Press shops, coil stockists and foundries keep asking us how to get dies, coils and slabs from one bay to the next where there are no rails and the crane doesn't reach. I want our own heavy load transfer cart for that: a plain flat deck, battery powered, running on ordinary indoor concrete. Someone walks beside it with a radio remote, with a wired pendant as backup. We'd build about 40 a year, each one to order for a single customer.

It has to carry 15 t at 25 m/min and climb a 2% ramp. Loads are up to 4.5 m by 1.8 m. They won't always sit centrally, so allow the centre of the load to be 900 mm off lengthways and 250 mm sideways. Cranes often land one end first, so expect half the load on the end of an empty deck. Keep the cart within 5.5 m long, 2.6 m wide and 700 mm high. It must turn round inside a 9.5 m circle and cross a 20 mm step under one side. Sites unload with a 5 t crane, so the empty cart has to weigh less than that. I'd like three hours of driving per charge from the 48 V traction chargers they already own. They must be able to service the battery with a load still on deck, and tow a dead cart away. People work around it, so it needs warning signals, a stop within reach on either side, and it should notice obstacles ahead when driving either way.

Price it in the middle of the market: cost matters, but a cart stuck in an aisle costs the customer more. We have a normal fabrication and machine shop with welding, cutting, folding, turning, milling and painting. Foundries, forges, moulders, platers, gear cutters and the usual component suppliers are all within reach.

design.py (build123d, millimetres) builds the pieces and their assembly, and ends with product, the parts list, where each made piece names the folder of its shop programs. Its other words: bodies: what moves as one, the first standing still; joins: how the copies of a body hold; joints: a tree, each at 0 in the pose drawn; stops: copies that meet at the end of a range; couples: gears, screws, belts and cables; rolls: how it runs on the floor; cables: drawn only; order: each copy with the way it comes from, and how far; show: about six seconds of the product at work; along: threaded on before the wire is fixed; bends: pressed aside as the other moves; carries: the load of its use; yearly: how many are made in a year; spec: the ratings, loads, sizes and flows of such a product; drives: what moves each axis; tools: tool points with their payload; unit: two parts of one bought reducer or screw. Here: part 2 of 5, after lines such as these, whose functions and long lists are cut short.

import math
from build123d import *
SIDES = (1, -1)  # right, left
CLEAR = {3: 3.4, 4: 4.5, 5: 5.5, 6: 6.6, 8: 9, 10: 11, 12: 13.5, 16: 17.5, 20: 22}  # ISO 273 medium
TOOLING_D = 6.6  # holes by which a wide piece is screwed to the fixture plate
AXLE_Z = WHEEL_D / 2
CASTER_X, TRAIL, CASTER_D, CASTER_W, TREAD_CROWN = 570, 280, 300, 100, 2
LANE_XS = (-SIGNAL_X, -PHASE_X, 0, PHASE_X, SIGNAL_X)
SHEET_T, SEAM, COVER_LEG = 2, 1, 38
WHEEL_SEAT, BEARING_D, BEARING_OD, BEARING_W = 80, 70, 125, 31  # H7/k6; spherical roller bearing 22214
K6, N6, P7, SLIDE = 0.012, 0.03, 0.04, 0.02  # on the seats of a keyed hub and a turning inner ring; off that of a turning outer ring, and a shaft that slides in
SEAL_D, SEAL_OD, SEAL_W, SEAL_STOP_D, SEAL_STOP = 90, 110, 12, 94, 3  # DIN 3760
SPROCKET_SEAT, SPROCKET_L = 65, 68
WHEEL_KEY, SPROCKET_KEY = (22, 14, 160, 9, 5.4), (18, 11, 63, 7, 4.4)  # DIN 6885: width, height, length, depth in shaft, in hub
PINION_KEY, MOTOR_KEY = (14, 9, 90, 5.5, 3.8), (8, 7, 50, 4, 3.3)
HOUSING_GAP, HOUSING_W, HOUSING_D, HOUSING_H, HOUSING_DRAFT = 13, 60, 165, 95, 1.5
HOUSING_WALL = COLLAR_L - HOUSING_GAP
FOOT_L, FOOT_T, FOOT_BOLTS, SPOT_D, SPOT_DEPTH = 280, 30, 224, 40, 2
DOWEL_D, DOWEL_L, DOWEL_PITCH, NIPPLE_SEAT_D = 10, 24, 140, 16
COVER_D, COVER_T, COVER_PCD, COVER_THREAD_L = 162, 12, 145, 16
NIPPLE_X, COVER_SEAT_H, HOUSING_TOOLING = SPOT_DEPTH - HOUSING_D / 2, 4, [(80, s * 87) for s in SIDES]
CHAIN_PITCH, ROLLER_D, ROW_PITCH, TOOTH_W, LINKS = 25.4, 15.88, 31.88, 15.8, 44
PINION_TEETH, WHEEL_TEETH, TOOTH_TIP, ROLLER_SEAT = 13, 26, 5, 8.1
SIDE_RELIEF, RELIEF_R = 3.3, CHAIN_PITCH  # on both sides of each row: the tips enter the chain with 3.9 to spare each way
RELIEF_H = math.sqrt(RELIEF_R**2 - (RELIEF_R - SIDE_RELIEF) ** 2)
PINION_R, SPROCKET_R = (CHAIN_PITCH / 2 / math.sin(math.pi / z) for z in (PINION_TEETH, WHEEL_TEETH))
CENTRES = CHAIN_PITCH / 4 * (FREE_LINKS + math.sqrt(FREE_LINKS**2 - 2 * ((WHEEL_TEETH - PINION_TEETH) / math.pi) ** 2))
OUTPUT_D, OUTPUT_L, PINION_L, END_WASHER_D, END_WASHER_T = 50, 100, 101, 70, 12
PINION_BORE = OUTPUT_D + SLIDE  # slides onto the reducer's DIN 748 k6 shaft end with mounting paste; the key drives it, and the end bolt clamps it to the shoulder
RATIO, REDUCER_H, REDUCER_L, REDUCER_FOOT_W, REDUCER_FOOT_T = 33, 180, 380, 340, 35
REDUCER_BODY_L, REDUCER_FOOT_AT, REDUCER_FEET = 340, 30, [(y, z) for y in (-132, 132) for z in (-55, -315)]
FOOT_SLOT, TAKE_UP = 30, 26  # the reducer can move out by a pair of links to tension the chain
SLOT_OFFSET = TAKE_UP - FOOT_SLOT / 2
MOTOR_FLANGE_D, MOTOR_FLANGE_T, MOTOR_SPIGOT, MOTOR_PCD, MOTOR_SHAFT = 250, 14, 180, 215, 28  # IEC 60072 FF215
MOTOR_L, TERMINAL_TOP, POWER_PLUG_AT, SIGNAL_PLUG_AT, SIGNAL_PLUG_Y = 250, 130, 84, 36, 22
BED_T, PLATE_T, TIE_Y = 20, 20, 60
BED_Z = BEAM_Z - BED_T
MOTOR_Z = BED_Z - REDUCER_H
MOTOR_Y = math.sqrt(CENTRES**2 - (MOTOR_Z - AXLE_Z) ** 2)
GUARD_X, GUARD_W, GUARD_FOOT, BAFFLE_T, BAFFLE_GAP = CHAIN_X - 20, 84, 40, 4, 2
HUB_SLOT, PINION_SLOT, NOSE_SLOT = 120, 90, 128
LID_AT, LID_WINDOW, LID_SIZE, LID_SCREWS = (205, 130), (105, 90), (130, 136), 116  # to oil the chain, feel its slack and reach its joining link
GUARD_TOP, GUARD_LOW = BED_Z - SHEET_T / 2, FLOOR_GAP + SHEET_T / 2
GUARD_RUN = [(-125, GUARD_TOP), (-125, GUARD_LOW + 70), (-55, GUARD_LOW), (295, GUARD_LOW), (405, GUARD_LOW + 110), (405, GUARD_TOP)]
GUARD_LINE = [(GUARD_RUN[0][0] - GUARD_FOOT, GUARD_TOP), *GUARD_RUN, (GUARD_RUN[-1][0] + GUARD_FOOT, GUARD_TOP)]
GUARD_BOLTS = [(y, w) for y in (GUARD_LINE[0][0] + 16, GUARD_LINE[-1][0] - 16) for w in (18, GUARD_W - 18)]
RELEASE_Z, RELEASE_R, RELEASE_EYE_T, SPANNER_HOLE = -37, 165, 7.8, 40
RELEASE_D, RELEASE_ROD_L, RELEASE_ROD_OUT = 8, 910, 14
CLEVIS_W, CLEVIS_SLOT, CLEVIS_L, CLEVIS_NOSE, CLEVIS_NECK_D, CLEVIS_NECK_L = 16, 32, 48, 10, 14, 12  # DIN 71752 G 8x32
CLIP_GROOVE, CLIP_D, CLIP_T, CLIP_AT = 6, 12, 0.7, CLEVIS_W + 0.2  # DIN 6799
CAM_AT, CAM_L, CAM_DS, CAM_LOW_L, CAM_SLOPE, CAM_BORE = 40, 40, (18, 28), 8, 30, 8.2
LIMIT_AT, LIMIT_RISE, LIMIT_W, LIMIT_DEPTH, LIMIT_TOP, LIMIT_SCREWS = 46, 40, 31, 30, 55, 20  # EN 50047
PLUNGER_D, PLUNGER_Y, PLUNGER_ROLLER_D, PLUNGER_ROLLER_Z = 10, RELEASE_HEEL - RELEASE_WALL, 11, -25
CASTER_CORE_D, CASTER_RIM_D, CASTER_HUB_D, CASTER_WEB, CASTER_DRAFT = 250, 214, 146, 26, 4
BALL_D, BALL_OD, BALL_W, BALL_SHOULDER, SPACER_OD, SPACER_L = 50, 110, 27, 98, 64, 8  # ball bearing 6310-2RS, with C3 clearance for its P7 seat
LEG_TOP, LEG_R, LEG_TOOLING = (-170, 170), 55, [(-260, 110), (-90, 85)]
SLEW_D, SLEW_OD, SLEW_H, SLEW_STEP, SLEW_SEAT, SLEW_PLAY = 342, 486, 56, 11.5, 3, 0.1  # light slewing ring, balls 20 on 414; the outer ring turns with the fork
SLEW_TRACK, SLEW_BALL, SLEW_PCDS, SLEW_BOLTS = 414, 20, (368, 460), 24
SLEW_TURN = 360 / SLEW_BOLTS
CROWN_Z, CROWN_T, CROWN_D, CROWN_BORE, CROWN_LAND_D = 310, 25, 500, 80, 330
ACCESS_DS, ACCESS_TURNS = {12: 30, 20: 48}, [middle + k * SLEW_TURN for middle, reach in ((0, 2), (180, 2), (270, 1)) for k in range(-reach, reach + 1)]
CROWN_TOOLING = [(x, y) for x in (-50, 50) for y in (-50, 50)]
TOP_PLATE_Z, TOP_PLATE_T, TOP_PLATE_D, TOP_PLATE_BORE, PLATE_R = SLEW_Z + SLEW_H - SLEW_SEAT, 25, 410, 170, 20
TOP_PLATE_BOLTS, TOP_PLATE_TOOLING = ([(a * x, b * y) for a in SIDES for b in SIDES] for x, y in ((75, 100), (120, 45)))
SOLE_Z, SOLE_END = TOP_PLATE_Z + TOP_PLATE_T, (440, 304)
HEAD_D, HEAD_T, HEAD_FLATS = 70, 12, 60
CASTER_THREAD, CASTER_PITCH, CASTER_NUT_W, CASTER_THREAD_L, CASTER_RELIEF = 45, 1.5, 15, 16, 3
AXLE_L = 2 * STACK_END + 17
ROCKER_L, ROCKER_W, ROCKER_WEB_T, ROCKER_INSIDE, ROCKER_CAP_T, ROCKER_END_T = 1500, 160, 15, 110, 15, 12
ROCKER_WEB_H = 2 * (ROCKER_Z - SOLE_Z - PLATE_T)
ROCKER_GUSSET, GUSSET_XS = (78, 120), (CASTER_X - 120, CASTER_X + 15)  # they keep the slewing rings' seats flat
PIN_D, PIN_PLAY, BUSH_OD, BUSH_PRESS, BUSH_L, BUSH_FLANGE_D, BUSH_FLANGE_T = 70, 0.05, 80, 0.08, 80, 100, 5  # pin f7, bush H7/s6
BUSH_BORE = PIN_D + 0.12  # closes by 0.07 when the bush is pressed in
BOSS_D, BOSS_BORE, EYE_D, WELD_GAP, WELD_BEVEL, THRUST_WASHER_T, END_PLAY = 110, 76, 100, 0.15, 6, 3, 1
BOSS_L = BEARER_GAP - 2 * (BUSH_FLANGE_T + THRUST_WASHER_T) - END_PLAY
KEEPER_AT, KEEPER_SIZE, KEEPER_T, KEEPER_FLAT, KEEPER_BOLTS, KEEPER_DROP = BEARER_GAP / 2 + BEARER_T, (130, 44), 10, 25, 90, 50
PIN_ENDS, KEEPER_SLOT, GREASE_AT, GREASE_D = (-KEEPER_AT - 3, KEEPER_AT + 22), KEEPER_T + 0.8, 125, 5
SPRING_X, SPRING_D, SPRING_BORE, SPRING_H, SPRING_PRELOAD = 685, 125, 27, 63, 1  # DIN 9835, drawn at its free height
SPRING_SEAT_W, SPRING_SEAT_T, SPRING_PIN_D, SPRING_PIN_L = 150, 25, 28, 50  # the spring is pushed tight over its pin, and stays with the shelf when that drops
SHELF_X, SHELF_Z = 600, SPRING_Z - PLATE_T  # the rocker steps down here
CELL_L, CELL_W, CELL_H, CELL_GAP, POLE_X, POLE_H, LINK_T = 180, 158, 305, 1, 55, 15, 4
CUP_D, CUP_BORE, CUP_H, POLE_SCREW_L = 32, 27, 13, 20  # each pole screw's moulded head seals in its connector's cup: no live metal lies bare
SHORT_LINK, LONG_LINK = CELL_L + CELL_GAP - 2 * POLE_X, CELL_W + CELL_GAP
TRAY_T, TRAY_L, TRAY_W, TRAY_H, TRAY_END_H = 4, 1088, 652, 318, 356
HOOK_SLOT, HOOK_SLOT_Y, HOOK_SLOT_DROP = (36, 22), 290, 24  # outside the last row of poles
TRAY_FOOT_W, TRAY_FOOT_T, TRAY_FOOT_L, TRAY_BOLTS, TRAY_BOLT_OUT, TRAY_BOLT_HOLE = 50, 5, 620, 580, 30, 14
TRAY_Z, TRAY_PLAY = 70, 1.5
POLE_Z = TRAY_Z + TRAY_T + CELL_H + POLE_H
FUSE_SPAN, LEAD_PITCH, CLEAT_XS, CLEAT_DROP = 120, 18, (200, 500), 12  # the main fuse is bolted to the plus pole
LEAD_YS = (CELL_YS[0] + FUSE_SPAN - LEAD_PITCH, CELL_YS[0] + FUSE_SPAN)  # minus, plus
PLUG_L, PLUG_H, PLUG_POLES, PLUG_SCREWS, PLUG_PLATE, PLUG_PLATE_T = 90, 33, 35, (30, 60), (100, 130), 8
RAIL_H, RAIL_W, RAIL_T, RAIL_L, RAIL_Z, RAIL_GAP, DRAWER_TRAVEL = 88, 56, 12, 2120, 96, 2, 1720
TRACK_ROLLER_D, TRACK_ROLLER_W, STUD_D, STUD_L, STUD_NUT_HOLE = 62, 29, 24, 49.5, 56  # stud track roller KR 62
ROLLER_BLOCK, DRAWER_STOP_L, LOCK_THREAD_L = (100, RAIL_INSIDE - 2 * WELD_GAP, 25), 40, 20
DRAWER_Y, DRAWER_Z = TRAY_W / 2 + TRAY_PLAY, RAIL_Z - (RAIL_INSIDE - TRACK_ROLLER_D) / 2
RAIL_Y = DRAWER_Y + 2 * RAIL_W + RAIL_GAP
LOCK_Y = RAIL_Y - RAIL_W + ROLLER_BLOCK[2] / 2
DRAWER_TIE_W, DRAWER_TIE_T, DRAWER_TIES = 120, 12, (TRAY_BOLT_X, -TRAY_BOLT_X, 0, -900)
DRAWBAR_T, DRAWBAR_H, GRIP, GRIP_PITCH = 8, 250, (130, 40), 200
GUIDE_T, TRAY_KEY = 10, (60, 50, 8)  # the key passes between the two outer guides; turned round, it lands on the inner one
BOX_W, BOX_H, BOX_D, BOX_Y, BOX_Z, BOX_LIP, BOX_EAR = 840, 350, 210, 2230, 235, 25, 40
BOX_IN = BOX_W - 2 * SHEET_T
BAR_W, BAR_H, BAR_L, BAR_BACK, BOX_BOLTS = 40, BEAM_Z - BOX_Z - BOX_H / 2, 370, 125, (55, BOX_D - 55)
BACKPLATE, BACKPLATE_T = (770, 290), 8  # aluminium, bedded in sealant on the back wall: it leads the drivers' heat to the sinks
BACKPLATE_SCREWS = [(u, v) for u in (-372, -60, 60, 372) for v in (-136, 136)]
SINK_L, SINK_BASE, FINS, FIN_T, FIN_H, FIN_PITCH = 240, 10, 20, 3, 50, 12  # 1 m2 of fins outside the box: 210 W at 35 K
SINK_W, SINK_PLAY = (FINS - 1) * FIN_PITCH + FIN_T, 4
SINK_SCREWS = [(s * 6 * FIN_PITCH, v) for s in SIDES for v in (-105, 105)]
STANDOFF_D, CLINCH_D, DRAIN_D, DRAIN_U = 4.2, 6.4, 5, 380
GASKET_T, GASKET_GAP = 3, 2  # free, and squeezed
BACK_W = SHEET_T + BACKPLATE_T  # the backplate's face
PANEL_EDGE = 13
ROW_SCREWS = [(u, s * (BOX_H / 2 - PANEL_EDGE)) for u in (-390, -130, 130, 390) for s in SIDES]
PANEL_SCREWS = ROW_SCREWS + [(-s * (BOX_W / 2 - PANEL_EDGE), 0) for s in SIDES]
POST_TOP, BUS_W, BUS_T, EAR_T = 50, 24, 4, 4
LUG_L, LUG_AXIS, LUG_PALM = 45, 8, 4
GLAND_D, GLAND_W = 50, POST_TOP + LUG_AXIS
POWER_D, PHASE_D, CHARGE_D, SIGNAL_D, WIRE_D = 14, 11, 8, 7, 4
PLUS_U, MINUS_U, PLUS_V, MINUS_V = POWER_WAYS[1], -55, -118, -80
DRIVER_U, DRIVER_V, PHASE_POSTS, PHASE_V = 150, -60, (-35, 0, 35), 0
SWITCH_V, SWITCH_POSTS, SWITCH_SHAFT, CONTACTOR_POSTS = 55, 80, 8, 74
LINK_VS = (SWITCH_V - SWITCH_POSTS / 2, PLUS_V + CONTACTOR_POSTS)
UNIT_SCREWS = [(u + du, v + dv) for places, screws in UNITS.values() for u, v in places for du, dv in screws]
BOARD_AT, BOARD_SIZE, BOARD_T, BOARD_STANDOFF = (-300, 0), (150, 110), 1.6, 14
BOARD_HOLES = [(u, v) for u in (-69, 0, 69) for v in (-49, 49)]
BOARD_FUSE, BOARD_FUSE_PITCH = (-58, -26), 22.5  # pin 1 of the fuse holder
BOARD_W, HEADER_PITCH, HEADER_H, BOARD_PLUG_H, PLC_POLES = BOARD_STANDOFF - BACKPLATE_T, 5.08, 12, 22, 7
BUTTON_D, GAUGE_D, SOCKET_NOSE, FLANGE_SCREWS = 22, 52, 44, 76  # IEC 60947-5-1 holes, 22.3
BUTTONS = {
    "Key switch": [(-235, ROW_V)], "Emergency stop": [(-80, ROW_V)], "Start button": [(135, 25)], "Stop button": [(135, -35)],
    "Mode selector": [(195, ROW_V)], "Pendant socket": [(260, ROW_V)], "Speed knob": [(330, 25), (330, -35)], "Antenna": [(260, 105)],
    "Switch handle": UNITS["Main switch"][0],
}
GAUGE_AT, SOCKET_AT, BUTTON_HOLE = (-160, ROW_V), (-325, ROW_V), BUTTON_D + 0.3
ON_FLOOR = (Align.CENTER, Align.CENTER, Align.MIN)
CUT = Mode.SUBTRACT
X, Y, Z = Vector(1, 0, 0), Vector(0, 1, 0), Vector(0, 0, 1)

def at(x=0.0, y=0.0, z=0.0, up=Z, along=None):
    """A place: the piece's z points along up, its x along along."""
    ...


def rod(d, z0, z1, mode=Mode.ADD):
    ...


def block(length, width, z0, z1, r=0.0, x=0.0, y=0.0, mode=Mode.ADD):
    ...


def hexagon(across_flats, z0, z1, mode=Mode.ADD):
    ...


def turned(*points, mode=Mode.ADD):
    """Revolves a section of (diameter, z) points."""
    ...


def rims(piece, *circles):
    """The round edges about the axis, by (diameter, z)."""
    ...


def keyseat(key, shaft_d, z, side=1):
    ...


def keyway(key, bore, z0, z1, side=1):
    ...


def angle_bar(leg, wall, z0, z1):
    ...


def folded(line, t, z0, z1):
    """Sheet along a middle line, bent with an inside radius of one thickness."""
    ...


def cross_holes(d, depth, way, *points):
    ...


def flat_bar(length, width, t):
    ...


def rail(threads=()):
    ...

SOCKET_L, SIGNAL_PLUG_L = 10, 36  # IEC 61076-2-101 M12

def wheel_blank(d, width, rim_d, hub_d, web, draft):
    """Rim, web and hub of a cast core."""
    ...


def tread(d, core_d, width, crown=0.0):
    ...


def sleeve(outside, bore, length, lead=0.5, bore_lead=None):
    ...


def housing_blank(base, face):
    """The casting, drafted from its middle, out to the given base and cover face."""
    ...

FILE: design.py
def make_bearing_housing():
    middle = HOUSING_W / 2
    with BuildPart() as housing:
        housing_blank(HOUSING_H + 3, HOUSING_W)
        split(bisect_by=Plane.YZ.offset(HOUSING_H), keep=Keep.BOTTOM)
        rod(SEAL_STOP_D, 0, HOUSING_W, CUT)
        rod(SEAL_OD, SEAL_STOP, HOUSING_W, CUT)
        rod(BEARING_OD, HOUSING_WALL, HOUSING_W, CUT)
        chamfer(rims(housing, (BEARING_OD, HOUSING_W), (SEAL_OD, HOUSING_WALL)), 0.8)
        with Locations((0, 0, HOUSING_W)), PolarLocations(COVER_PCD / 2, 4, 45):
            Hole(8 / 2, COVER_THREAD_L)
            Hole(6.8 / 2, COVER_THREAD_L + 4)
        with Locations(*HOUSING_TOOLING):
            Hole(TOOLING_D / 2)
        feet = [(HOUSING_H - FOOT_T - 5, s * FOOT_BOLTS / 2, middle) for s in SIDES]
        cross_holes(CLEAR[20], 2 * FOOT_T, X, *feet)
        cross_holes(SPOT_D, 5, X, *feet)
        dowels = [(HOUSING_H, s * DOWEL_PITCH / 2, middle) for s in SIDES]
        cross_holes(DOWEL_D, DOWEL_L / 2 + 1, X, *dowels)
        cross_holes(DOWEL_D - 0.3, DOWEL_L / 2 + 3, X, *dowels)
        cross_holes(NIPPLE_SEAT_D, 5, X, (NIPPLE_X - 5, 0, middle))
        cross_holes(10, 25, X, (NIPPLE_X, 0, middle))
    return housing.part


def make_seal_cover():
    spigot = HOUSING_W - HOUSING_WALL - BEARING_W  # clamps the located bearing
    with BuildPart() as cover:
        rod(COVER_D, 0, COVER_T)
        rod(BEARING_OD - 0.06, -spigot, 0)
        Hole(SEAL_STOP_D / 2)
        rod(SEAL_OD, -spigot, COVER_T - SEAL_STOP, CUT)
        chamfer(rims(cover, (BEARING_OD, -spigot), (SEAL_OD, -spigot), (COVER_D, COVER_T)), 1)
        with PolarLocations(COVER_PCD / 2, 4, 45):
            Hole(CLEAR[8] / 2)
    return cover.part


def make_blind_cover():
    spigot, dome_d, dome, recess_d = 5, 120, COVER_T + 4, 104  # the short spigot lets the bearing float
    with BuildPart() as cover:
        rod(COVER_D, 0, COVER_T)
        rod(BEARING_OD - 0.06, -spigot, 0)
        rod(dome_d, 0, dome)
        rod(recess_d, -spigot, dome - 5, CUT)
        chamfer(rims(cover, (BEARING_OD, -spigot), (recess_d, -spigot), (COVER_D, COVER_T), (dome_d, dome)), 1)
        with PolarLocations(COVER_PCD / 2, 4, 45):
            Hole(CLEAR[8] / 2)
    return cover.part


def tooth_gap(teeth):
    """One ISO 606 gap about +x, counter-clockwise: tip, flank's middle, seat's end, root, and the same mirrored."""
    pitch_r = CHAIN_PITCH / 2 / math.sin(math.pi / teeth)
    flank_r = 0.12 * ROLLER_D * (teeth + 2)
    out = (-X).rotate(Axis.Z, -(120 - 90 / teeth) / 2)
    seat_end, centre = X * pitch_r + out * ROLLER_SEAT, X * pitch_r + out * (ROLLER_SEAT + flank_r)
    tip_r = pitch_r + TOOTH_TIP
    back = math.acos((centre.length**2 + tip_r**2 - flank_r**2) / (2 * centre.length * tip_r))
    tip = centre.normalized().rotate(Axis.Z, -math.degrees(back)) * tip_r
    middle = centre + ((tip + seat_end) / 2 - centre).normalized() * flank_r
    return [*[Vector(p.X, -p.Y) for p in (tip, middle, seat_end)], X * (pitch_r - ROLLER_SEAT), seat_end, middle, tip]


def tooth_row(tip_r, middle):
    """The blank of one row, relieved on both sides."""
    with BuildSketch(Plane.XZ.shift_origin((0, 0, middle))) as section:
        with BuildLine():
            side = Polyline((0, 0), (0, TOOTH_W / 2), (tip_r - RELIEF_H, TOOTH_W / 2))
            relief = RadiusArc(side @ 1, (tip_r, TOOTH_W / 2 - SIDE_RELIEF), RELIEF_R)
            Line(relief @ 1, (tip_r, 0))
            mirror(about=Plane.XZ)
        make_face()
    revolve(section.sketch, Axis.Z)


def sprocket(teeth, groove_d, hub_d, length, bore, key, keys):
    gap, width = tooth_gap(teeth), ROW_PITCH + TOOTH_W
    with BuildPart() as wheel:
        rod(hub_d, 0, length)
        rod(groove_d, 0, width)
        for z in (0, ROW_PITCH):
            tooth_row(gap[0].length, z + TOOTH_W / 2)
        Hole(bore / 2)
        chamfer(rims(wheel, (bore, 0), (bore, length), (hub_d, length)), 1)
        with BuildSketch(mode=Mode.PRIVATE) as one_gap:
            with BuildLine():
                for k in (0, 2, 4):
                    ThreePointArc(*gap[k:k + 3])
                Polyline(gap[-1], gap[-1] + X * 5, gap[0] + X * 5, gap[0])
            make_face()
        with BuildSketch(), PolarLocations(0, teeth):
            add(one_gap.sketch)
        extrude(amount=width, dir=Z, mode=CUT)
        for s in SIDES[:keys]:
            keyway(key, bore, 0, length, s)
    return wheel.part


WHEEL_SPROCKET = dict(teeth=WHEEL_TEETH, groove_d=184, hub_d=110, length=SPROCKET_L, bore=SPROCKET_SEAT, key=SPROCKET_KEY, keys=2)
MOTOR_SPROCKET = dict(teeth=PINION_TEETH, groove_d=78, hub_d=76, length=PINION_L, bore=PINION_BORE, key=PINION_KEY, keys=1)


def make_wheel_sprocket():
    return sprocket(**WHEEL_SPROCKET)


def make_motor_sprocket():
    return sprocket(**MOTOR_SPROCKET)


def washer(outside, bore, t):
    with BuildPart() as disc:
        rod(outside, 0, t)
        Hole(bore / 2)
    return disc.part


def make_end_washer():
    return washer(END_WASHER_D, CLEAR[16], END_WASHER_T)


# The chain lies about the axle with the pinion on +x; its links are counted from where the lower strand leaves the wheel sprocket.
STRAND_ANGLE = math.degrees(math.acos((SPROCKET_R - PINION_R) / CENTRES))
PINION_WRAP, WHEEL_WRAP = PINION_TEETH * STRAND_ANGLE / 180, WHEEL_TEETH * (1 - STRAND_ANGLE / 180)  # in links
STRAND = (LINKS - PINION_WRAP - WHEEL_WRAP) / 2
CHAIN_SLOPE = math.degrees(math.atan2(MOTOR_Z - AXLE_Z, MOTOR_Y))
FIRST_ROLLER = ((90 - CHAIN_SLOPE + STRAND_ANGLE) * WHEEL_TEETH / 360) % 1  # puts a gap, and the keys, at the top
PINION_TURN = CHAIN_SLOPE - STRAND_ANGLE + ((FIRST_ROLLER - STRAND) % 1) * 360 / PINION_TEETH


def roller_at(link):
    ray = lambda degrees: X.rotate(Axis.Z, degrees)
    on_wheel, on_pinion = lambda a: ray(a) * SPROCKET_R, lambda a: X * CENTRES + ray(a) * PINION_R
    if link < STRAND:
        return on_wheel(-STRAND_ANGLE) + (on_pinion(-STRAND_ANGLE) - on_wheel(-STRAND_ANGLE)) * (link / STRAND)
    if (link := link - STRAND) < PINION_WRAP:
        return on_pinion(link * 360 / PINION_TEETH - STRAND_ANGLE)
    if (link := link - PINION_WRAP) < STRAND:
        return on_pinion(STRAND_ANGLE) + (on_wheel(STRAND_ANGLE) - on_pinion(STRAND_ANGLE)) * (link / STRAND)
    return on_wheel(STRAND_ANGLE + (link - STRAND) * 360 / WHEEL_TEETH)


def make_chain():
    rollers = [roller_at(FIRST_ROLLER + k) for k in range(LINKS)]
    links = [at(*(a + b) / 2, along=b - a) for a, b in zip(rollers, rollers[1:] + rollers[:1])]
    inside, inner, outer = 17.02, 4, 3.1
    with BuildPart() as outer_link:
        for z in (-ROW_PITCH, -outer, 0, ROW_PITCH - outer):
            with BuildSketch(Plane.XY.offset(z)):
                SlotCenterToCenter(CHAIN_PITCH, 20)
            extrude(amount=outer)
        with GridLocations(CHAIN_PITCH, 0, 2, 1):
            Cylinder(ROLLER_D / 2, ROW_PITCH + inside + inner)
            Cylinder(8.28 / 2, 68)
    with BuildPart() as inner_link:
        with BuildSketch(*[Plane.XY.offset(s * ROW_PITCH / 2 + z) for s in SIDES for z in (inside / 2, -inside / 2 - inner)]):
            SlotCenterToCenter(CHAIN_PITCH, 21)
        extrude(amount=inner)
    with BuildPart() as chain:
        add([solid.moved(place) for k, place in enumerate(links) for solid in (inner_link if k % 2 else outer_link).solids()])
    return chain.part


def make_guard_band():
    with BuildPart() as band:
        folded(GUARD_LINE, SHEET_T, 0, GUARD_W)
        cross_holes(CLEAR[8], SHEET_T, Y, *[(y, GUARD_TOP, w) for y, w in GUARD_BOLTS])
    return band.part


def guard_cheek(*slots):
    """Each slot of (y, z, width, travel) is open at the top."""
    with BuildSketch() as outline:
        Polygon(*[(y, min(z, GUARD_TOP - 6)) for y, z in GUARD_RUN], align=None)
        for y, z, width, travel in slots:
            with Locations((y, BED_Z)):
                RectangleRounded(width + travel, 2 * (BED_Z - z) + width, width / 2 - 1, mode=CUT)
    extrude(outline.sketch, SHEET_T, dir=Z)


def make_guard_cheek():
    with BuildPart() as cheek:
        guard_cheek((0, AXLE_Z, HUB_SLOT, 0), (MOTOR_Y + SLOT_OFFSET, MOTOR_Z, PINION_SLOT, FOOT_SLOT))
        block(*LID_WINDOW, 0, SHEET_T, 15, *LID_AT, mode=CUT)
        with Locations(LID_AT), GridLocations(0, LID_SCREWS, 1, 2):
            Hole(CLINCH_D / 2)
    return cheek.part


def make_guard_back():
    with BuildPart() as back:
        guard_cheek((MOTOR_Y + SLOT_OFFSET, MOTOR_Z, NOSE_SLOT, FOOT_SLOT))
    return back.part


def make_guard_lid():
    with BuildPart() as lid:
        block(*LID_SIZE, 0, SHEET_T, 15)
        with GridLocations(0, LID_SCREWS, 1, 2):
            Hole(CLEAR[5] / 2)
    return lid.part


def make_guard_baffle():
    """Hangs from the bed, and covers the cheek's slot above the motor sprocket."""
    with BuildPart() as baffle:
        with BuildSketch():
            Rectangle(PINION_SLOT + FOOT_SLOT + 40, REDUCER_H, align=(Align.CENTER, Align.MIN))
            SlotCenterToCenter(FOOT_SLOT, PINION_SLOT, mode=CUT)
        extrude(amount=BAFFLE_T)
    return baffle.part


def make_roller_bearing_inner():
    with BuildPart() as ring:
        rod(83, 0, BEARING_W)
        Hole(BEARING_D / 2)
        chamfer(rims(ring, (BEARING_D, 0), (BEARING_D, BEARING_W)), 1.5)
        for z, turn in ((3, 0), (BEARING_W / 2 + 1, 10)):
            with PolarLocations(48.4, 18, turn):
                rod(14.1, z, z + 11.5)
    return ring.part


def make_roller_bearing_outer():
    with BuildPart() as ring:
        rod(BEARING_OD, 0, BEARING_W)
        Hole(108 / 2)
        rod(111, 2.95, BEARING_W - 2.95, CUT)
        chamfer(rims(ring, (BEARING_OD, 0), (BEARING_OD, BEARING_W)), 1.5)
    return ring.part


def make_shaft_seal():
    with BuildPart() as seal:
        turned((SEAL_OD, 0), (SEAL_OD, SEAL_W), (SEAL_OD - 5, SEAL_W), (SEAL_OD - 5, 3), (SEAL_D + 6, 3), (SEAL_D + 6, 10), (SEAL_D, 10), (SEAL_D, 7), (SEAL_D + 2, 0))
    return seal.part


def make_locknut(thread, outside, width):
    with BuildPart() as nut:
        turned((thread, 0), (outside - 9, 0), (outside, 2.5), (outside, width), (thread, width))
        with PolarLocations(outside / 2, 4):
            Box(6, 7, width, align=ON_FLOOR, mode=CUT)
    return nut.part


def make_key(key):
    with BuildPart() as feather:
        with BuildSketch():
            SlotOverall(key[2] - 0.2, key[0])
        extrude(amount=key[1])
    return feather.part


def make_grease_nipple():
    with BuildPart() as nipple:
        turned((0, -5.5), (10, -5.5), (10, 0), (7, 3), (4.5, 7), (6.5, 9), (4.5, 11), (0, 11))
        hexagon(11, 0, 3)
    return nipple.part


# ================================================================ gearmotor: z toward the sprocket, x up

def make_reducer_case():
    flange = MOTOR_FLANGE_T + 4 - REDUCER_L
    with BuildPart() as case:
        block(240, 190, -REDUCER_BODY_L, -24, 55, x=10)
        block(60, 150, -REDUCER_BODY_L, -REDUCER_FOOT_AT, x=REDUCER_H - REDUCER_FOOT_T - 30)
        block(REDUCER_FOOT_T, REDUCER_FOOT_W, -REDUCER_BODY_L, -REDUCER_FOOT_AT, x=REDUCER_H - REDUCER_FOOT_T / 2)
        for z in (-130, -180, -230):
            block(246, 202, z - 4, z + 4, 61, x=7)  # ribs
        turned((0, -2), (76, -2), (78, -15), (104, -17), (110, -24), (0, -24))
        turned((0, -REDUCER_BODY_L), (150, -REDUCER_BODY_L), (184, flange), (MOTOR_FLANGE_D, flange), (MOTOR_FLANGE_D, -REDUCER_L), (0, -REDUCER_L))
        with Locations(at(-110, 0, -80, up=-X), at(30, 95, -265, up=Y)):
            rod(22, -2, 7)  # oil drain and filler
        rod(MOTOR_SPIGOT, -REDUCER_L, 5 - REDUCER_L, CUT)
        rod(50.1, -REDUCER_L, 0, CUT)
        rod(60.1, -150.1, 0, CUT)
        rod(160.2, -110.1, -69.9, CUT)
        rod(70.2, -200.1, -169.9, CUT)
        with Locations((0, 0, -REDUCER_L)), PolarLocations(MOTOR_PCD / 2, 4, 45):
            Hole(12 / 2, MOTOR_FLANGE_T + 4)
        with BuildSketch(Plane.YZ.offset(REDUCER_H)), Locations(*REDUCER_FEET):
            SlotCenterToCenter(FOOT_SLOT, CLEAR[16])
        extrude(amount=-REDUCER_FOOT_T, mode=CUT)
    return case.part


def make_reducer_output():
    with BuildPart() as shaft:
        rod(OUTPUT_D, 0, OUTPUT_L)
        rod(60, -150, 0)
        rod(160, -110, -70)
        chamfer(rims(shaft, (OUTPUT_D, OUTPUT_L)), 1)
        rod(16, OUTPUT_L - 36, OUTPUT_L, CUT)
        rod(30.1, -150, -120, CUT)
        keyseat(PINION_KEY, OUTPUT_D, OUTPUT_L / 2)
    return shaft.part


def make_reducer_input():
    with BuildPart() as quill:
        rod(50, 6 - REDUCER_L, -150.1)
        rod(30, -151, -121)  # pilot in the output shaft
        rod(70, -200, -170)
        rod(MOTOR_SHAFT + 0.03, -REDUCER_L, 62 - REDUCER_L, CUT)
        chamfer(rims(quill, (MOTOR_SHAFT, 6 - REDUCER_L)), 1)
        keyway(MOTOR_KEY, MOTOR_SHAFT, -REDUCER_L, 62 - REDUCER_L)
    return quill.part


POWER_SOCKET, POWER_PLUG_L = (TERMINAL_TOP, 0, -POWER_PLUG_AT), 45
MOTOR_SOCKETS = [(TERMINAL_TOP, s * SIGNAL_PLUG_Y, -SIGNAL_PLUG_AT) for s in SIDES]  # Hall sensors, brake
BRAKE_D, BRAKE_PCD, FAN_Z, FAN_L, COWL_Z = 150, 132, -82, 26, -120


def make_motor_stator():
    with BuildPart() as motor:
        rod(MOTOR_SPIGOT - 0.04, 0, 4)
        rod(MOTOR_FLANGE_D, -MOTOR_FLANGE_T, 0)
        rod(160, -MOTOR_L, 0)
        chamfer(rims(motor, (MOTOR_SPIGOT, 4)), 1)
        with Locations((0, 0, -140)), PolarLocations(85, 21, 30, 315):
            Box(14, 4, 190)  # fins
        with BuildSketch(Plane.YZ.offset(TERMINAL_TOP)), Locations((0, -76)):
            RectangleRounded(74, 112, 8)  # terminal box
        extrude(amount=-65)
        with Locations(at(*POWER_SOCKET, up=X)):
            rod(40, 0, SOCKET_L)
        with Locations(*[at(*p, up=X) for p in MOTOR_SOCKETS]):
            rod(12, 0, SOCKET_L)
        rod(30.1, -MOTOR_L, 4, CUT)
        rod(92, -215.1, -39.9, CUT)
        with PolarLocations(MOTOR_PCD / 2, 4, 45):
            Hole(CLEAR[12] / 2, MOTOR_FLANGE_T)
    return motor.part


def make_motor_rotor():
    with BuildPart() as rotor:
        rod(MOTOR_SHAFT, 0, 60)
        rod(30, -MOTOR_L - 1, 0)
        rod(90, -215, -40)  # magnets
        rod(25, FAN_Z - FAN_L - MOTOR_L, 0)
        chamfer(rims(rotor, (MOTOR_SHAFT, 60)), 1)
        keyseat(MOTOR_KEY, MOTOR_SHAFT, 32)
    return rotor.part


def brake_spline(play, z0, z1, mode):
    rod(44 + play, z0, z1, mode)
    with Locations((0, 0, z0)), PolarLocations(22, 12):
        Box(6 + play, 5 + play, z1 - z0, align=ON_FLOOR, mode=mode)


def make_brake_hub():
    with BuildPart() as hub:
        brake_spline(0, -25, -1, Mode.ADD)
        Hole(25 / 2)
    return hub.part


def make_brake_disc():
    with BuildPart() as disc:
        rod(115, -10.1, -0.1)
        brake_spline(0.1, -11, 0, CUT)
    return disc.part


def make_brake_plate():
    with BuildPart() as plate:
        rod(BRAKE_D, -19, -10.2)
        Hole(70 / 2)
        with PolarLocations(BRAKE_PCD / 2, 3, 60):
            Hole(12.1 / 2)
    return plate.part


def make_brake_coil():
    with BuildPart() as magnet:
        rod(BRAKE_D, -55, -19)
        Hole(56 / 2)
        chamfer(rims(magnet, (BRAKE_D, -55)), 2)
        with PolarLocations(BRAKE_PCD / 2, 3, 60):
            rod(12, -19, 0)
            rod(10, -61, -55)
    return magnet.part


def make_brake_release():
    with BuildPart() as yoke:
        rod(BRAKE_D + 14, RELEASE_Z - 9, RELEASE_Z + 9)
        rod(BRAKE_D + 6, COWL_Z, 0, CUT)
        split(bisect_by=Plane.YZ.offset(10), keep=Keep.BOTTOM)
        with Locations(*[at(0, 0, RELEASE_Z, up=s * Y) for s in SIDES]):
            rod(10, BRAKE_D / 2, BRAKE_D / 2 + 9)
        with Locations(at(0, 0, RELEASE_Z, up=-X)):
            rod(10, BRAKE_D / 2 + 4, RELEASE_R - CLEVIS_W)
        with BuildSketch(Plane.XZ), Locations((CLEVIS_W / 2 - RELEASE_R, RELEASE_Z)):
            SlotCenterToCenter(CLEVIS_W, CLEVIS_W)
        extrude(amount=RELEASE_EYE_T / 2, both=True)
        cross_holes(RELEASE_D + 0.1, RELEASE_EYE_T, Y, (-RELEASE_R, 0, RELEASE_Z))
    return yoke.part


def make_motor_fan():
    with BuildPart() as fan:
        rod(42, FAN_Z - FAN_L, FAN_Z)
        rod(140, FAN_Z - 3, FAN_Z)
        with Locations((0, 0, FAN_Z - 24)), PolarLocations(50, 9):
            Box(62, 3, 22, align=ON_FLOOR)
        Hole(25 / 2)
    return fan.part


def make_fan_cowl():
    with BuildPart() as cowl:
        rod(187, COWL_Z, 40)
        fillet(rims(cowl, (187, COWL_Z)), 14)
        offset(amount=-1.5, openings=cowl.faces().sort_by(Axis.Z)[-1])
        with BuildSketch(Plane.XY.offset(COWL_Z)), PolarLocations(50, 18):
            SlotOverall(48, 6)
        extrude(amount=2, mode=CUT)
        block(40, 11, RELEASE_Z - 22, RELEASE_Z + 6, x=-187 / 2, mode=CUT)
    return cowl.part


# ================================================================ brake release

def make_release_clevis():
    """z runs from the pin toward the rod, x along the pin."""
    with BuildPart() as clevis:
        block(CLEVIS_W, CLEVIS_W, -CLEVIS_NOSE, CLEVIS_L - CLEVIS_NECK_L)
        chamfer(clevis.edges().filter_by(Axis.X).group_by(Axis.Z)[0], 4)
        rod(CLEVIS_NECK_D, CLEVIS_SLOT, CLEVIS_L)
        block(RELEASE_D, CLEVIS_W, -CLEVIS_NOSE, CLEVIS_SLOT, mode=CUT)
        rod(RELEASE_D, CLEVIS_SLOT, CLEVIS_L, CUT)
        cross_holes(RELEASE_D, CLEVIS_W, X, (0, 0, 0))
    return clevis.part


def make_clevis_pin():
    end = -CLIP_AT - 3
    with BuildPart() as pin:
        rod(CLIP_D, 0, 2)
        rod(RELEASE_D - PIN_PLAY, end, 0)
        chamfer(rims(pin, (RELEASE_D, end)), 0.5)
        turned(*[(d, -CLIP_AT - z) for d, z in ((CLIP_GROOVE, 0), (CLIP_D, 0), (CLIP_D, CLIP_T + 0.04), (CLIP_GROOVE, CLIP_T + 0.04))], mode=CUT)
    return pin.part


def make_clevis_clip():
    with BuildPart() as clip:
        rod(CLIP_D, 0, CLIP_T)
        Hole(CLIP_GROOVE / 2)
        block(CLIP_D, 5.26, 0, CLIP_T, x=CLIP_D / 2, mode=CUT)
    return clip.part


def make_release_cam():
    low, high = CAM_DS
    ramp = (high - low) / 2 / math.tan(math.radians(CAM_SLOPE))
    with BuildPart() as cam:
        turned((0, 0), (low, 0), (low, CAM_LOW_L), (high, CAM_LOW_L + ramp), (high, CAM_L), (0, CAM_L))
        Hole(CAM_BORE / 2)
        chamfer(rims(cam, (low, 0)), 0.5)
    return cam.part


LIMIT_SOCKET = (0, PLUNGER_Y, LIMIT_TOP)

def make_release_switch():
    """y runs out from the post, z up from the screws."""
    with BuildPart() as case:
        block(LIMIT_W, LIMIT_DEPTH, -6, LIMIT_TOP, 1, y=LIMIT_DEPTH / 2)
        block(22, 22, -16, -6, 3, y=PLUNGER_Y)
        with Locations((0, PLUNGER_Y)):
            rod(PLUNGER_D, -16, 0, CUT)
        with Locations(LIMIT_SOCKET):
            rod(12, 0, SOCKET_L)
        cross_holes(CLEAR[4], LIMIT_DEPTH, Y, *[(s * LIMIT_SCREWS / 2, 0, 0) for s in SIDES])
    return case.part


def make_switch_plunger():
    with BuildPart() as plunger:
        rod(PLUNGER_D - PIN_PLAY, PLUNGER_ROLLER_Z - 2, -6)
        with Locations(at(z=PLUNGER_ROLLER_Z, up=Y)):
            Cylinder(PLUNGER_ROLLER_D / 2, 5)
    return plunger.part


# ================================================================ casters

def make_caster_plate():
    with BuildPart() as plate:
        rod(TOP_PLATE_D, SLEW_SEAT, TOP_PLATE_T)
        rod(SLEW_D - SLEW_PLAY, 0, SLEW_SEAT)
        Hole(TOP_PLATE_BORE / 2)
        chamfer(rims(plate, (SLEW_D, 0)), 0.5)
        with PolarLocations(SLEW_PCDS[0] / 2, SLEW_BOLTS):
            Hole(12 / 2)
        with Locations(*TOP_PLATE_BOLTS):
            Hole(CLEAR[20] / 2)
        with Locations(*TOP_PLATE_TOOLING):
            Hole(TOOLING_D / 2)
    return plate.part


def make_caster_axle():
    seat = AXLE_L - CASTER_THREAD_L - CASTER_RELIEF
    with BuildPart() as axle:
        rod(HEAD_D, 0, HEAD_T)
        rod(BALL_D - SLIDE, -seat, 0)
        rod(CASTER_THREAD - 2.3, -AXLE_L, 0)
        rod(CASTER_THREAD, -AXLE_L, CASTER_THREAD_L - AXLE_L)
        chamfer(rims(axle, (HEAD_D, HEAD_T), (CASTER_THREAD, -AXLE_L), (BALL_D, -seat)), 1)
        for s in SIDES:
            block(HEAD_D, HEAD_D, 0, HEAD_T, y=s * (HEAD_FLATS + HEAD_D) / 2, mode=CUT)
    return axle.part


def make_fork_crown():
    floor, seat_d = CROWN_T - SLEW_SEAT, SLEW_OD + SLEW_PLAY
    with BuildPart() as crown:
        rod(CROWN_D, 0, CROWN_T)
        turned((CROWN_LAND_D, floor), (seat_d, floor), (seat_d, CROWN_T), (CROWN_LAND_D, CROWN_T), mode=CUT)
        Hole(CROWN_BORE / 2)
        with PolarLocations(SLEW_PCDS[1] / 2, SLEW_BOLTS, SLEW_TURN / 2):
            Hole(12 / 2)
        with Locations(*[X.rotate(Axis.Z, turn) * SLEW_PCDS[0] / 2 for turn in ACCESS_TURNS]):
            Hole(ACCESS_DS[12] / 2)
        with Locations(*TOP_PLATE_BOLTS):
            Hole(ACCESS_DS[20] / 2)
        with Locations(*CROWN_TOOLING):
            Hole(TOOLING_D / 2)
    return crown.part


def make_fork_leg():
    rise = CROWN_Z - CASTER_D / 2
    corners = [Vector(y - TRAIL, rise) for y in LEG_TOP]
    tangents = [c.normalized().rotate(Axis.Z, s * math.degrees(math.acos(LEG_R / c.length))) * LEG_R for c, s in zip(corners, SIDES)]
    with BuildPart() as leg:
        with BuildSketch():
            with BuildLine():
                Polyline(tangents[1], corners[1], corners[0], tangents[0])
                ThreePointArc(tangents[0], (0, -LEG_R), tangents[1])
            make_face()
        extrude(amount=PLATE_T, dir=Z)
        Hole(BALL_D / 2)
        chamfer(rims(leg, (BALL_D, PLATE_T)), 0.5)
        with Locations(*LEG_TOOLING):
            Hole(TOOLING_D / 2)
    return leg.part


def make_caster_wheel_core():
    with BuildPart() as core:
        wheel_blank(CASTER_CORE_D, CASTER_W, CASTER_RIM_D, CASTER_HUB_D, CASTER_WEB, CASTER_DRAFT)
        Hole(BALL_SHOULDER / 2)
        for s in SIDES:
            rod(BALL_OD - P7, s * CASTER_W / 2, s * (CASTER_W / 2 - BALL_W), CUT)
        chamfer(rims(core, *[(BALL_OD, s * CASTER_W / 2) for s in SIDES]), 1)
    return core.part


def make_caster_tread():
    return tread(CASTER_D, CASTER_CORE_D, CASTER_W, TREAD_CROWN)  # crowned to scrub less


def make_axle_spacer():
    return sleeve(SPACER_OD, BALL_D + 0.2, SPACER_L)


def make_bearing_spacer():
    return sleeve(SPACER_OD, BALL_D + 0.2, CASTER_W - 2 * BALL_W)


def make_ball_bearing_inner():
    with BuildPart() as ring:
        rod(69, 0, BALL_W)
        rod(98, 5, BALL_W - 5)  # the row of balls
        Hole(BALL_D / 2)
        chamfer(rims(ring, (98, 5), (98, BALL_W - 5)), 5)
        chamfer(rims(ring, (BALL_D, 0), (BALL_D, BALL_W)), 1.5)
    return ring.part


def make_ball_bearing_outer():
    with BuildPart() as ring:
        half = [(BALL_OD, 1.5), (BALL_OD - 3, 0), (95, 0), (95, 1), (69.2, 1), (69.2, 3), (88.1, 3), (88.1, 4.95), (98.1, 9.95)]
        turned(*half, *[(d, BALL_W - z) for d, z in reversed(half)])
    return ring.part


SLEW_NIPPLE = (0, -SLEW_OD / 2, SLEW_H / 2)


def ball_row(play, mode):
    """The balls and their four-point track as one ring"""
    reach = SLEW_BALL + play
    turned((SLEW_TRACK - reach, SLEW_H / 2), (SLEW_TRACK, (SLEW_H - reach) / 2), (SLEW_TRACK + reach, SLEW_H / 2), (SLEW_TRACK, (SLEW_H + reach) / 2), mode=mode)


def make_slewing_ring_inner():
    with BuildPart() as ring:
        rod(SLEW_TRACK - 2, SLEW_STEP, SLEW_H)
        Hole(SLEW_D / 2)
        chamfer(rims(ring, (SLEW_D, SLEW_H)), 0.5)
        ball_row(0, Mode.ADD)
        with PolarLocations(SLEW_PCDS[0] / 2, SLEW_BOLTS):
            Hole(CLEAR[12] / 2)
    return ring.part


def make_slewing_ring_outer():
    with BuildPart() as ring:
        rod(SLEW_OD, 0, SLEW_H - SLEW_STEP)
        Hole(SLEW_TRACK / 2 + 1)
        chamfer(rims(ring, (SLEW_OD, 0)), 1)
        ball_row(0.1, CUT)
        with PolarLocations(SLEW_PCDS[1] / 2, SLEW_BOLTS, SLEW_TURN / 2):
            Hole(CLEAR[12] / 2)
        cross_holes(10, 10, Y, SLEW_NIPPLE)
        cross_holes(GREASE_D, (SLEW_OD - SLEW_TRACK) / 2, Y, SLEW_NIPPLE)
    return ring.part


# ================================================================ rocker

def make_rocker_sole():
    with BuildPart() as sole:
        with BuildSketch() as outline:
            Rectangle(2 * CASTER_X, ROCKER_W)
            with GridLocations(2 * CASTER_X, 0, 2, 1):
                Rectangle(*SOLE_END)
            fillet(outline.vertices(), PLATE_R)
        extrude(amount=PLATE_T)
        with GridLocations(2 * CASTER_X, 0, 2, 1), Locations(*TOP_PLATE_BOLTS):
            Hole(20 / 2)
    return sole.part


def make_rocker_web():
    with BuildPart() as web:
        with BuildSketch():
            Rectangle(2 * SHELF_X, ROCKER_WEB_H)
            with Locations((0, -ROCKER_WEB_H / 2)):
                Rectangle(ROCKER_L, SHELF_Z - SOLE_Z - PLATE_T, align=(Align.CENTER, Align.MIN))
        extrude(amount=ROCKER_WEB_T)
        Hole(BOSS_D / 2 + WELD_GAP)
    return web.part


def make_rocker_cap():
    return flat_bar(2 * SHELF_X, ROCKER_W, ROCKER_CAP_T)


def make_spring_shelf():
    length = ROCKER_L / 2 - SHELF_X
    with BuildPart() as shelf:
        block(length, ROCKER_W, 0, PLATE_T, x=SHELF_X + length / 2 - SPRING_X)
        Hole(SPRING_PIN_D / 2 + WELD_GAP)
    return shelf.part


def make_shelf_pin():
    with BuildPart() as pin:
        rod(SPRING_PIN_D, 0, SPRING_PIN_L)
    return pin.part


def make_rocker_gusset():
    reach, height = ROCKER_GUSSET
    with BuildPart() as gusset:
        with BuildSketch():
            Polygon((10, 0), (reach, 0), (reach, 15), (12, height), (0, height), (0, 10), align=None)
        extrude(amount=ROCKER_WEB_T)
    return gusset.part


def make_rocker_end():
    with BuildPart() as end:
        block(ROCKER_INSIDE, ROCKER_WEB_H, 0, ROCKER_END_T)
        Hole(16 / 2)  # vent
    return end.part


def make_rocker_boss():
    with BuildPart() as boss:
        rod(BOSS_D, 0, BOSS_L)
        Hole(BOSS_BORE / 2)
        rod(BUSH_OD, 0, BUSH_L, CUT)
        rod(BUSH_OD, BOSS_L - BUSH_L, BOSS_L, CUT)
        chamfer(rims(boss, *[(d, z) for d in (BOSS_D, BUSH_OD) for z in (0, BOSS_L)]), 1)
    return boss.part


def make_rocker_bush():
    with BuildPart() as bush:
        rod(BUSH_FLANGE_D, 0, BUSH_FLANGE_T)
        rod(BUSH_OD + BUSH_PRESS, BUSH_FLANGE_T - BUSH_L, 0)
        Hole(BUSH_BORE / 2)
        chamfer(rims(bush, (BUSH_OD, BUSH_FLANGE_T - BUSH_L), (PIN_D, BUSH_FLANGE_T - BUSH_L), (PIN_D, BUSH_FLANGE_T)), 1)
    return bush.part


def make_thrust_washer():
    return washer(BOSS_D, PIN_D + 0.5, THRUST_WASHER_T)


def make_rocker_pin():
    with BuildPart() as pin:
        rod(PIN_D - PIN_PLAY, *PIN_ENDS)
        chamfer(pin.edges().filter_by(GeomType.CIRCLE), 2)
        block(PIN_D, PIN_D, KEEPER_AT, KEEPER_AT + KEEPER_SLOT, y=-KEEPER_FLAT - PIN_D / 2, mode=CUT)
        for end, way in zip(PIN_ENDS, (-1, 1)):  # grease ways to the bushes
            rod(10, end, end - way * 10, CUT)
            rod(9, end, way * (GREASE_AT - 5), CUT)
            cross_holes(GREASE_D, PIN_D / 2, Y, (0, PIN_D / 2, way * GREASE_AT))
    return pin.part


def make_keeper_plate():
    with BuildPart() as keeper:
        block(*KEEPER_SIZE, 0, KEEPER_T, 4, y=-KEEPER_FLAT - KEEPER_SIZE[1] / 2)
        with Locations(*[(s * KEEPER_BOLTS / 2, -KEEPER_DROP) for s in SIDES]):
            Hole(CLEAR[10] / 2)
    return keeper.part


# ================================================================ battery

TRAY_LINE = [(s * (TRAY_W - TRAY_T) / 2, z) for s, z in ((-1, TRAY_H), (-1, TRAY_T / 2), (1, TRAY_T / 2), (1, TRAY_H))]


def make_battery_tray():
    with BuildPart() as tray:
        folded(TRAY_LINE, TRAY_T, -TRAY_L / 2, TRAY_L / 2)
        cross_holes(CLEAR[5], TRAY_T, X, *[(TRAY_W / 2, TRAY_H - CLEAT_DROP, x) for x in CLEAT_XS])
    return tray.part


def make_tray_end():
    with BuildPart() as end:
        with BuildSketch():
            RectangleRounded(TRAY_W, TRAY_END_H, 2 * TRAY_T, align=(Align.CENTER, Align.MIN))
            with Locations((0, TRAY_END_H - HOOK_SLOT_DROP)), GridLocations(2 * HOOK_SLOT_Y, 0, 2, 1):
                SlotOverall(*HOOK_SLOT, mode=CUT)
        extrude(amount=TRAY_T)
    return end.part


def make_tray_foot():
    with BuildPart() as foot:
        angle_bar(TRAY_FOOT_W, TRAY_FOOT_T, -TRAY_FOOT_L / 2, TRAY_FOOT_L / 2)
        cross_holes(TRAY_BOLT_HOLE, TRAY_FOOT_T, Y, *[(TRAY_BOLT_OUT, 0, s * TRAY_BOLTS / 2) for s in SIDES])
    return foot.part


def make_tray_key():
    return flat_bar(*TRAY_KEY)


def make_tray_guide():
    with BuildPart() as guide:
        with BuildSketch():
            Polygon((0, 0), (30, 0), (30, 60), (16, 60), (0, 15), align=None)
        extrude(amount=GUIDE_T)
    return guide.part


def make_drawer_rail():
    return rail()


def make_drawer_tie():
    with BuildPart() as tie:
        block(2 * DRAWER_Y, DRAWER_TIE_W, 0, DRAWER_TIE_T)
        with GridLocations(TRAY_BOLTS, 0, 2, 1):
            Hole(10 / 2)
    return tie.part


def make_roller_block():
    length, _, t = ROLLER_BLOCK
    with BuildPart() as seat:
        Box(*ROLLER_BLOCK, align=ON_FLOOR)
        Hole(STUD_D / 2)
        chamfer(rims(seat, (STUD_D, t)), 0.5)
        cross_holes(12, LOCK_THREAD_L, X, (length / 2, 0, t / 2))
        cross_holes(10.2, LOCK_THREAD_L + 5, X, (length / 2, 0, t / 2))
    return seat.part


def make_drawer_stop():
    return flat_bar(DRAWER_STOP_L, *ROLLER_BLOCK[1:])


def make_drawbar():
    """The drawer's front and handle: it stops against the cradle rails, and two bolts lock it there."""
    with BuildPart() as front:
        with BuildSketch() as outline:
            Rectangle(2 * RAIL_Y, RAIL_H + 4)
            Rectangle(2 * GRIP_PITCH, DRAWBAR_H, align=(Align.CENTER, Align.MIN))
            fillet(outline.vertices(), 10)
            with Locations((0, DRAWBAR_H - GRIP[1] - 5)), GridLocations(GRIP_PITCH, 0, 2, 1):
                SlotOverall(*GRIP, mode=CUT)
        extrude(amount=DRAWBAR_T)
        with GridLocations(2 * LOCK_Y, 0, 2, 1):
            Hole(CLEAR[12] / 2)
    return front.part


def make_track_roller():
    with BuildPart() as roller:
        rod(TRACK_ROLLER_D, 0.8, 0.8 + TRACK_ROLLER_W)
        rod(44, 0, 0.8)
        rod(STUD_D, -STUD_L, 0)
        chamfer(rims(roller, (TRACK_ROLLER_D, 0.8), (TRACK_ROLLER_D, 0.8 + TRACK_ROLLER_W), (STUD_D, -STUD_L)), 1)
        hexagon(14, TRACK_ROLLER_W - 7, TRACK_ROLLER_W + 1, CUT)
    return roller.part


def make_cell():
    with BuildPart() as cell:
        block(CELL_L, CELL_W, 0, CELL_H, 5)
        chamfer(cell.edges().group_by(Axis.Z)[-1], 3)
        with Locations((0, 0, CELL_H)):
            Hole(30 / 2, 10)
            with GridLocations(2 * POLE_X, 0, 2, 1):
                rod(28, 0, POLE_H)
                rod(10, POLE_H - 20, POLE_H, CUT)
    return cell.part


def make_filler_cap():
    with BuildPart() as cap:
        rod(30, -10, 0)
        rod(38, 0, 22)
        with BuildSketch(Plane.XY.offset(22)) as lid:
            Polygon((-21, -21), (21, -21), (21, 14), (0, 32), (-21, 14), align=None)
            fillet(lid.vertices(), 4)
        extrude(amount=8)
    return cap.part


def pole_cup():
    rod(CUP_D, 0, CUP_H)
    rod(CUP_BORE, LINK_T, CUP_H, CUT)
    rod(CLEAR[10], 0, LINK_T, CUT)


def cell_link(span, bow):
    with BuildPart() as link:
        with BuildSketch():
            with BuildLine():
                ThreePointArc((-span / 2, 0), (0, bow), (span / 2, 0))
            trace(line_width=14)
        extrude(amount=12, dir=Z)
        with GridLocations(span, 0, 2, 1):
            pole_cup()
    return link.part


def make_short_link():
    return cell_link(SHORT_LINK, 20)


def make_long_link():
    return cell_link(LONG_LINK, 12)


def make_lug(stud, cable_d):
    with BuildPart() as lug:
        block(34, 20, 0, LUG_PALM, 6, x=7)
        with Locations(at(0, 0, LUG_AXIS, up=X)):
            rod(cable_d + 1, 18, LUG_L)
        Hole(CLEAR[stud] / 2)
    return lug.part


def make_battery_lug():
    with BuildPart() as lug:
        with Locations(at(0, 0, LUG_AXIS, up=X)):
            rod(POWER_D + 1, CUP_BORE / 2 + 0.5, LUG_L)
        pole_cup()
    return lug.part


def make_main_fuse():
    """Its cup lies on the plus pole, and its sealed holder rests on the tray's edge."""
    with BuildPart() as fuse:
        block(FUSE_SPAN / 2, 20, 0, CUP_H - 1, x=FUSE_SPAN / 4)
        block(FUSE_SPAN - 40, 36, TRAY_Z + TRAY_H - POLE_Z, 22, 4, x=FUSE_SPAN / 2)
        block(42, 30, -22, 0, 4, x=FUSE_SPAN - 6)
        pole_cup()
        with Locations((FUSE_SPAN, 0)):
            Hole(10 / 2, 19)
    return fuse.part


def make_pole_screw():
    collar = CUP_H - LINK_T
    with BuildPart() as screw:
        rod(10, -POLE_SCREW_L, 0)
        rod(CUP_BORE, 0, collar)
        hexagon(22, collar, 2 * collar)
        chamfer(rims(screw, (10, -POLE_SCREW_L), (CUP_BORE, 0)), 0.6)
    return screw.part


def make_lead_cleat():
    """z runs out from the tray's wall, y up from the screw."""
    rise = POLE_Z + LUG_AXIS - TRAY_Z - TRAY_H + CLEAT_DROP
    with BuildPart() as cleat:
        block(30, rise + 24, 0, 46, 3, y=rise / 2)
        cross_holes(POWER_D + 0.2, 30, X, *[(15, rise, y - TRAY_W / 2) for y in LEAD_YS])
        rod(5, 0, 12, CUT)
    return cleat.part


def make_edge_trim():
    with BuildPart() as trim:
        block(60, TRAY_T + 5, -10, 6)
        fillet(trim.edges().filter_by(Axis.X).group_by(Axis.Z)[-1], 3)
        block(60, TRAY_T - 0.4, -10, 0, mode=CUT)
    return trim.part


def make_battery_socket():
    with BuildPart() as half:
        block(70, PLUG_L, -PLUG_H, 0, 4, y=PLUG_L / 2)
        block(60, 18, 5 - PLUG_H, -5, y=9, mode=CUT)
        with Locations(*[(0, y) for y in PLUG_SCREWS]):
            Hole(CLEAR[6] / 2)
    return half.part


def make_battery_plug():
    with BuildPart() as half:
        block(70, PLUG_L, -PLUG_H, 0, 4, y=-PLUG_L / 2)
        block(60, 18, 5 - PLUG_H, -5, y=9)
    return half.part


# ================================================================ control box

BOX_HALF = [(BOX_D - SHEET_T / 2, BOX_H / 2 - BOX_LIP), (BOX_D - SHEET_T / 2, (BOX_H - SHEET_T) / 2), (SHEET_T / 2, (BOX_H - SHEET_T) / 2)]
BOX_LINE = [*BOX_HALF, *[(x, -y) for x, y in reversed(BOX_HALF)]]
BOX_SIDE_LINE = [(-SHEET_T / 2, -BOX_H / 2), (-SHEET_T / 2, (BOX_H - SHEET_T) / 2), (BOX_EAR, (BOX_H - SHEET_T) / 2)]


def make_box_shell():
    with BuildPart() as shell:
        folded(BOX_LINE, SHEET_T, -BOX_IN / 2, BOX_IN / 2)
        cross_holes(GLAND_D + 0.5, 2 * SHEET_T, Y, *[(BACK_W + GLAND_W, BOX_H / 2, u) for u in LANE_XS])
        cross_holes(DRAIN_D, 2 * SHEET_T, Y, *[(BOX_D / 2, -BOX_H / 2, s * DRAIN_U) for s in SIDES])
        cross_holes(CLINCH_D, 2 * SHEET_T, X, *[(0, v, u) for u, v in BACKPLATE_SCREWS], *[(BOX_D, v, u) for u, v in ROW_SCREWS])
        with BuildSketch(Plane.YZ), GridLocations(0, 2 * DRIVER_U, 1, 2):
            RectangleRounded(SINK_L + SINK_PLAY, SINK_W + SINK_PLAY, 2)
        extrude(amount=SHEET_T, mode=CUT)
    return shell.part


def make_box_lip():
    """Completes the gasket's seat at the box's side; x = 0 is the side's outer face."""
    with BuildPart() as lip:
        block(BOX_LIP - SHEET_T, BOX_H - 2 * BOX_LIP, 0, SHEET_T, x=-(BOX_LIP + SHEET_T) / 2)
        with Locations((-PANEL_EDGE, 0)):
            Hole(CLINCH_D / 2)
    return lip.part


def make_panel_gasket():
    with BuildPart() as gasket:
        block(BOX_W - 4 * SHEET_T, BOX_H - 4 * SHEET_T, 0, GASKET_T, 4)
        block(BOX_W - 2 * BOX_LIP, BOX_H - 2 * BOX_LIP, 0, GASKET_T, 4, mode=CUT)
        with Locations(*PANEL_SCREWS):
            Hole(CLEAR[5] / 2)
    return gasket.part


def make_heat_sink():
    """z runs along the fins, y out from the backplate."""
    with BuildPart() as sink:
        with BuildSketch():
            Rectangle(SINK_W, SINK_BASE, align=(Align.CENTER, Align.MIN))
            with GridLocations(FIN_PITCH, 0, FINS, 1):
                Rectangle(FIN_T, SINK_BASE + FIN_H, align=(Align.CENTER, Align.MIN))
        extrude(amount=SINK_L / 2, both=True)
        cross_holes(5, SINK_BASE, Y, *[(u, 0, v) for u, v in SINK_SCREWS])
    return sink.part


def make_box_side():
    with BuildPart() as side:
        folded(BOX_SIDE_LINE, SHEET_T, -BOX_D / 2, BOX_D / 2)
        cross_holes(CLEAR[10], 2 * SHEET_T, Y, *[(BAR_W / 2, BOX_H / 2, y - BOX_D / 2) for y in BOX_BOLTS])
    return side.part


def make_backplate():
    with BuildPart() as plate:
        block(*BACKPLATE, 0, BACKPLATE_T, 4)
        with Locations(*BACKPLATE_SCREWS):
            Hole(CLEAR[5] / 2)
        with GridLocations(2 * DRIVER_U, 0, 2, 1), Locations(*SINK_SCREWS):
            Hole(CLEAR[5] / 2)
        with Locations(*UNIT_SCREWS):
            Hole(4 / 2)
        with Locations((MINUS_U, MINUS_V)):
            Hole(6 / 2)
        with Locations(BOARD_AT), Locations(*BOARD_HOLES):
            Hole(STANDOFF_D / 2)
    return plate.part


def make_control_panel():
    with BuildPart() as panel:
        block(BOX_W, BOX_H, 0, SHEET_T, 4)
        with Locations(*PANEL_SCREWS):
            Hole(CLEAR[5] / 2)
        with Locations(*[p for places in BUTTONS.values() for p in places]):
            Hole(BUTTON_HOLE / 2)
        for place, d in ((GAUGE_AT, GAUGE_D), (SOCKET_AT, SOCKET_NOSE)):
            with Locations(place):
                Hole((d + 0.5) / 2)
        with Locations(SOCKET_AT), GridLocations(FLANGE_SCREWS, 0, 2, 1):
            Hole(CLEAR[4] / 2)
    return panel.part


def bus_bar(feed):
    with BuildPart() as bar:
        block(2 * DRIVER_U + 28, BUS_W, 0, BUS_T, 4)
        with Locations((-DRIVER_U, 0), (feed, 0), (DRIVER_U, 0)):
            Hole(CLEAR[8] / 2)
    return bar.part


def make_plus_bus_bar():
    return bus_bar(PLUS_U)


def make_minus_bus_bar():
    return bus_bar(MINUS_U)


def make_switch_link():
    span = LINK_VS[0] - LINK_VS[1]
    with BuildPart() as bar:
        block(span + 28, BUS_W, 0, BUS_T, 4)
        with GridLocations(span, 0, 2, 1):
            Hole(CLEAR[8] / 2)
    return bar.part


def make_relay_board():
    with BuildPart() as board:
        block(*BOARD_SIZE, 0, BOARD_T)
        with Locations(*BOARD_HOLES):
            Hole(3.2 / 2)
        with Locations(BOARD_FUSE), Locations((BOARD_FUSE_PITCH / 2, 0)):
            Hole(2.7 / 2)  # the holder's peg
    return board.part


def board_plug(poles, mode):
    """Pin 1 is on the origin."""
    middle = (poles - 1) * HEADER_PITCH / 2
    block(poles * HEADER_PITCH, 6, 4, HEADER_H, x=middle, mode=mode)
    block(1.5, 1.4, 4, HEADER_H, y=3, mode=mode)  # key
    block(poles * HEADER_PITCH, 12, HEADER_H, BOARD_PLUG_H, x=middle, mode=mode)


def make_board_header(poles):
    with BuildPart() as header:
        block(poles * HEADER_PITCH + 2, 8.6, 0, HEADER_H, x=(poles - 1) * HEADER_PITCH / 2)
        board_plug(poles, CUT)
    return header.part


def make_board_plug(poles):
    with BuildPart() as plug:
        board_plug(poles, Mode.ADD)
    return plug.part


POSTS = {  # M8 power terminals about each unit's place
    "Motor driver": [*[(u, PHASE_V - DRIVER_V) for u in PHASE_POSTS], (0, MINUS_V - DRIVER_V), (0, PLUS_V - DRIVER_V)],
    "Contactor": [(0, s * CONTACTOR_POSTS / 2) for s in SIDES],
    "Main switch": [(0, s * SWITCH_POSTS / 2) for s in SIDES],
}
POST_THREAD, DRIVER_PLUG = 15, (30, 20, 48)
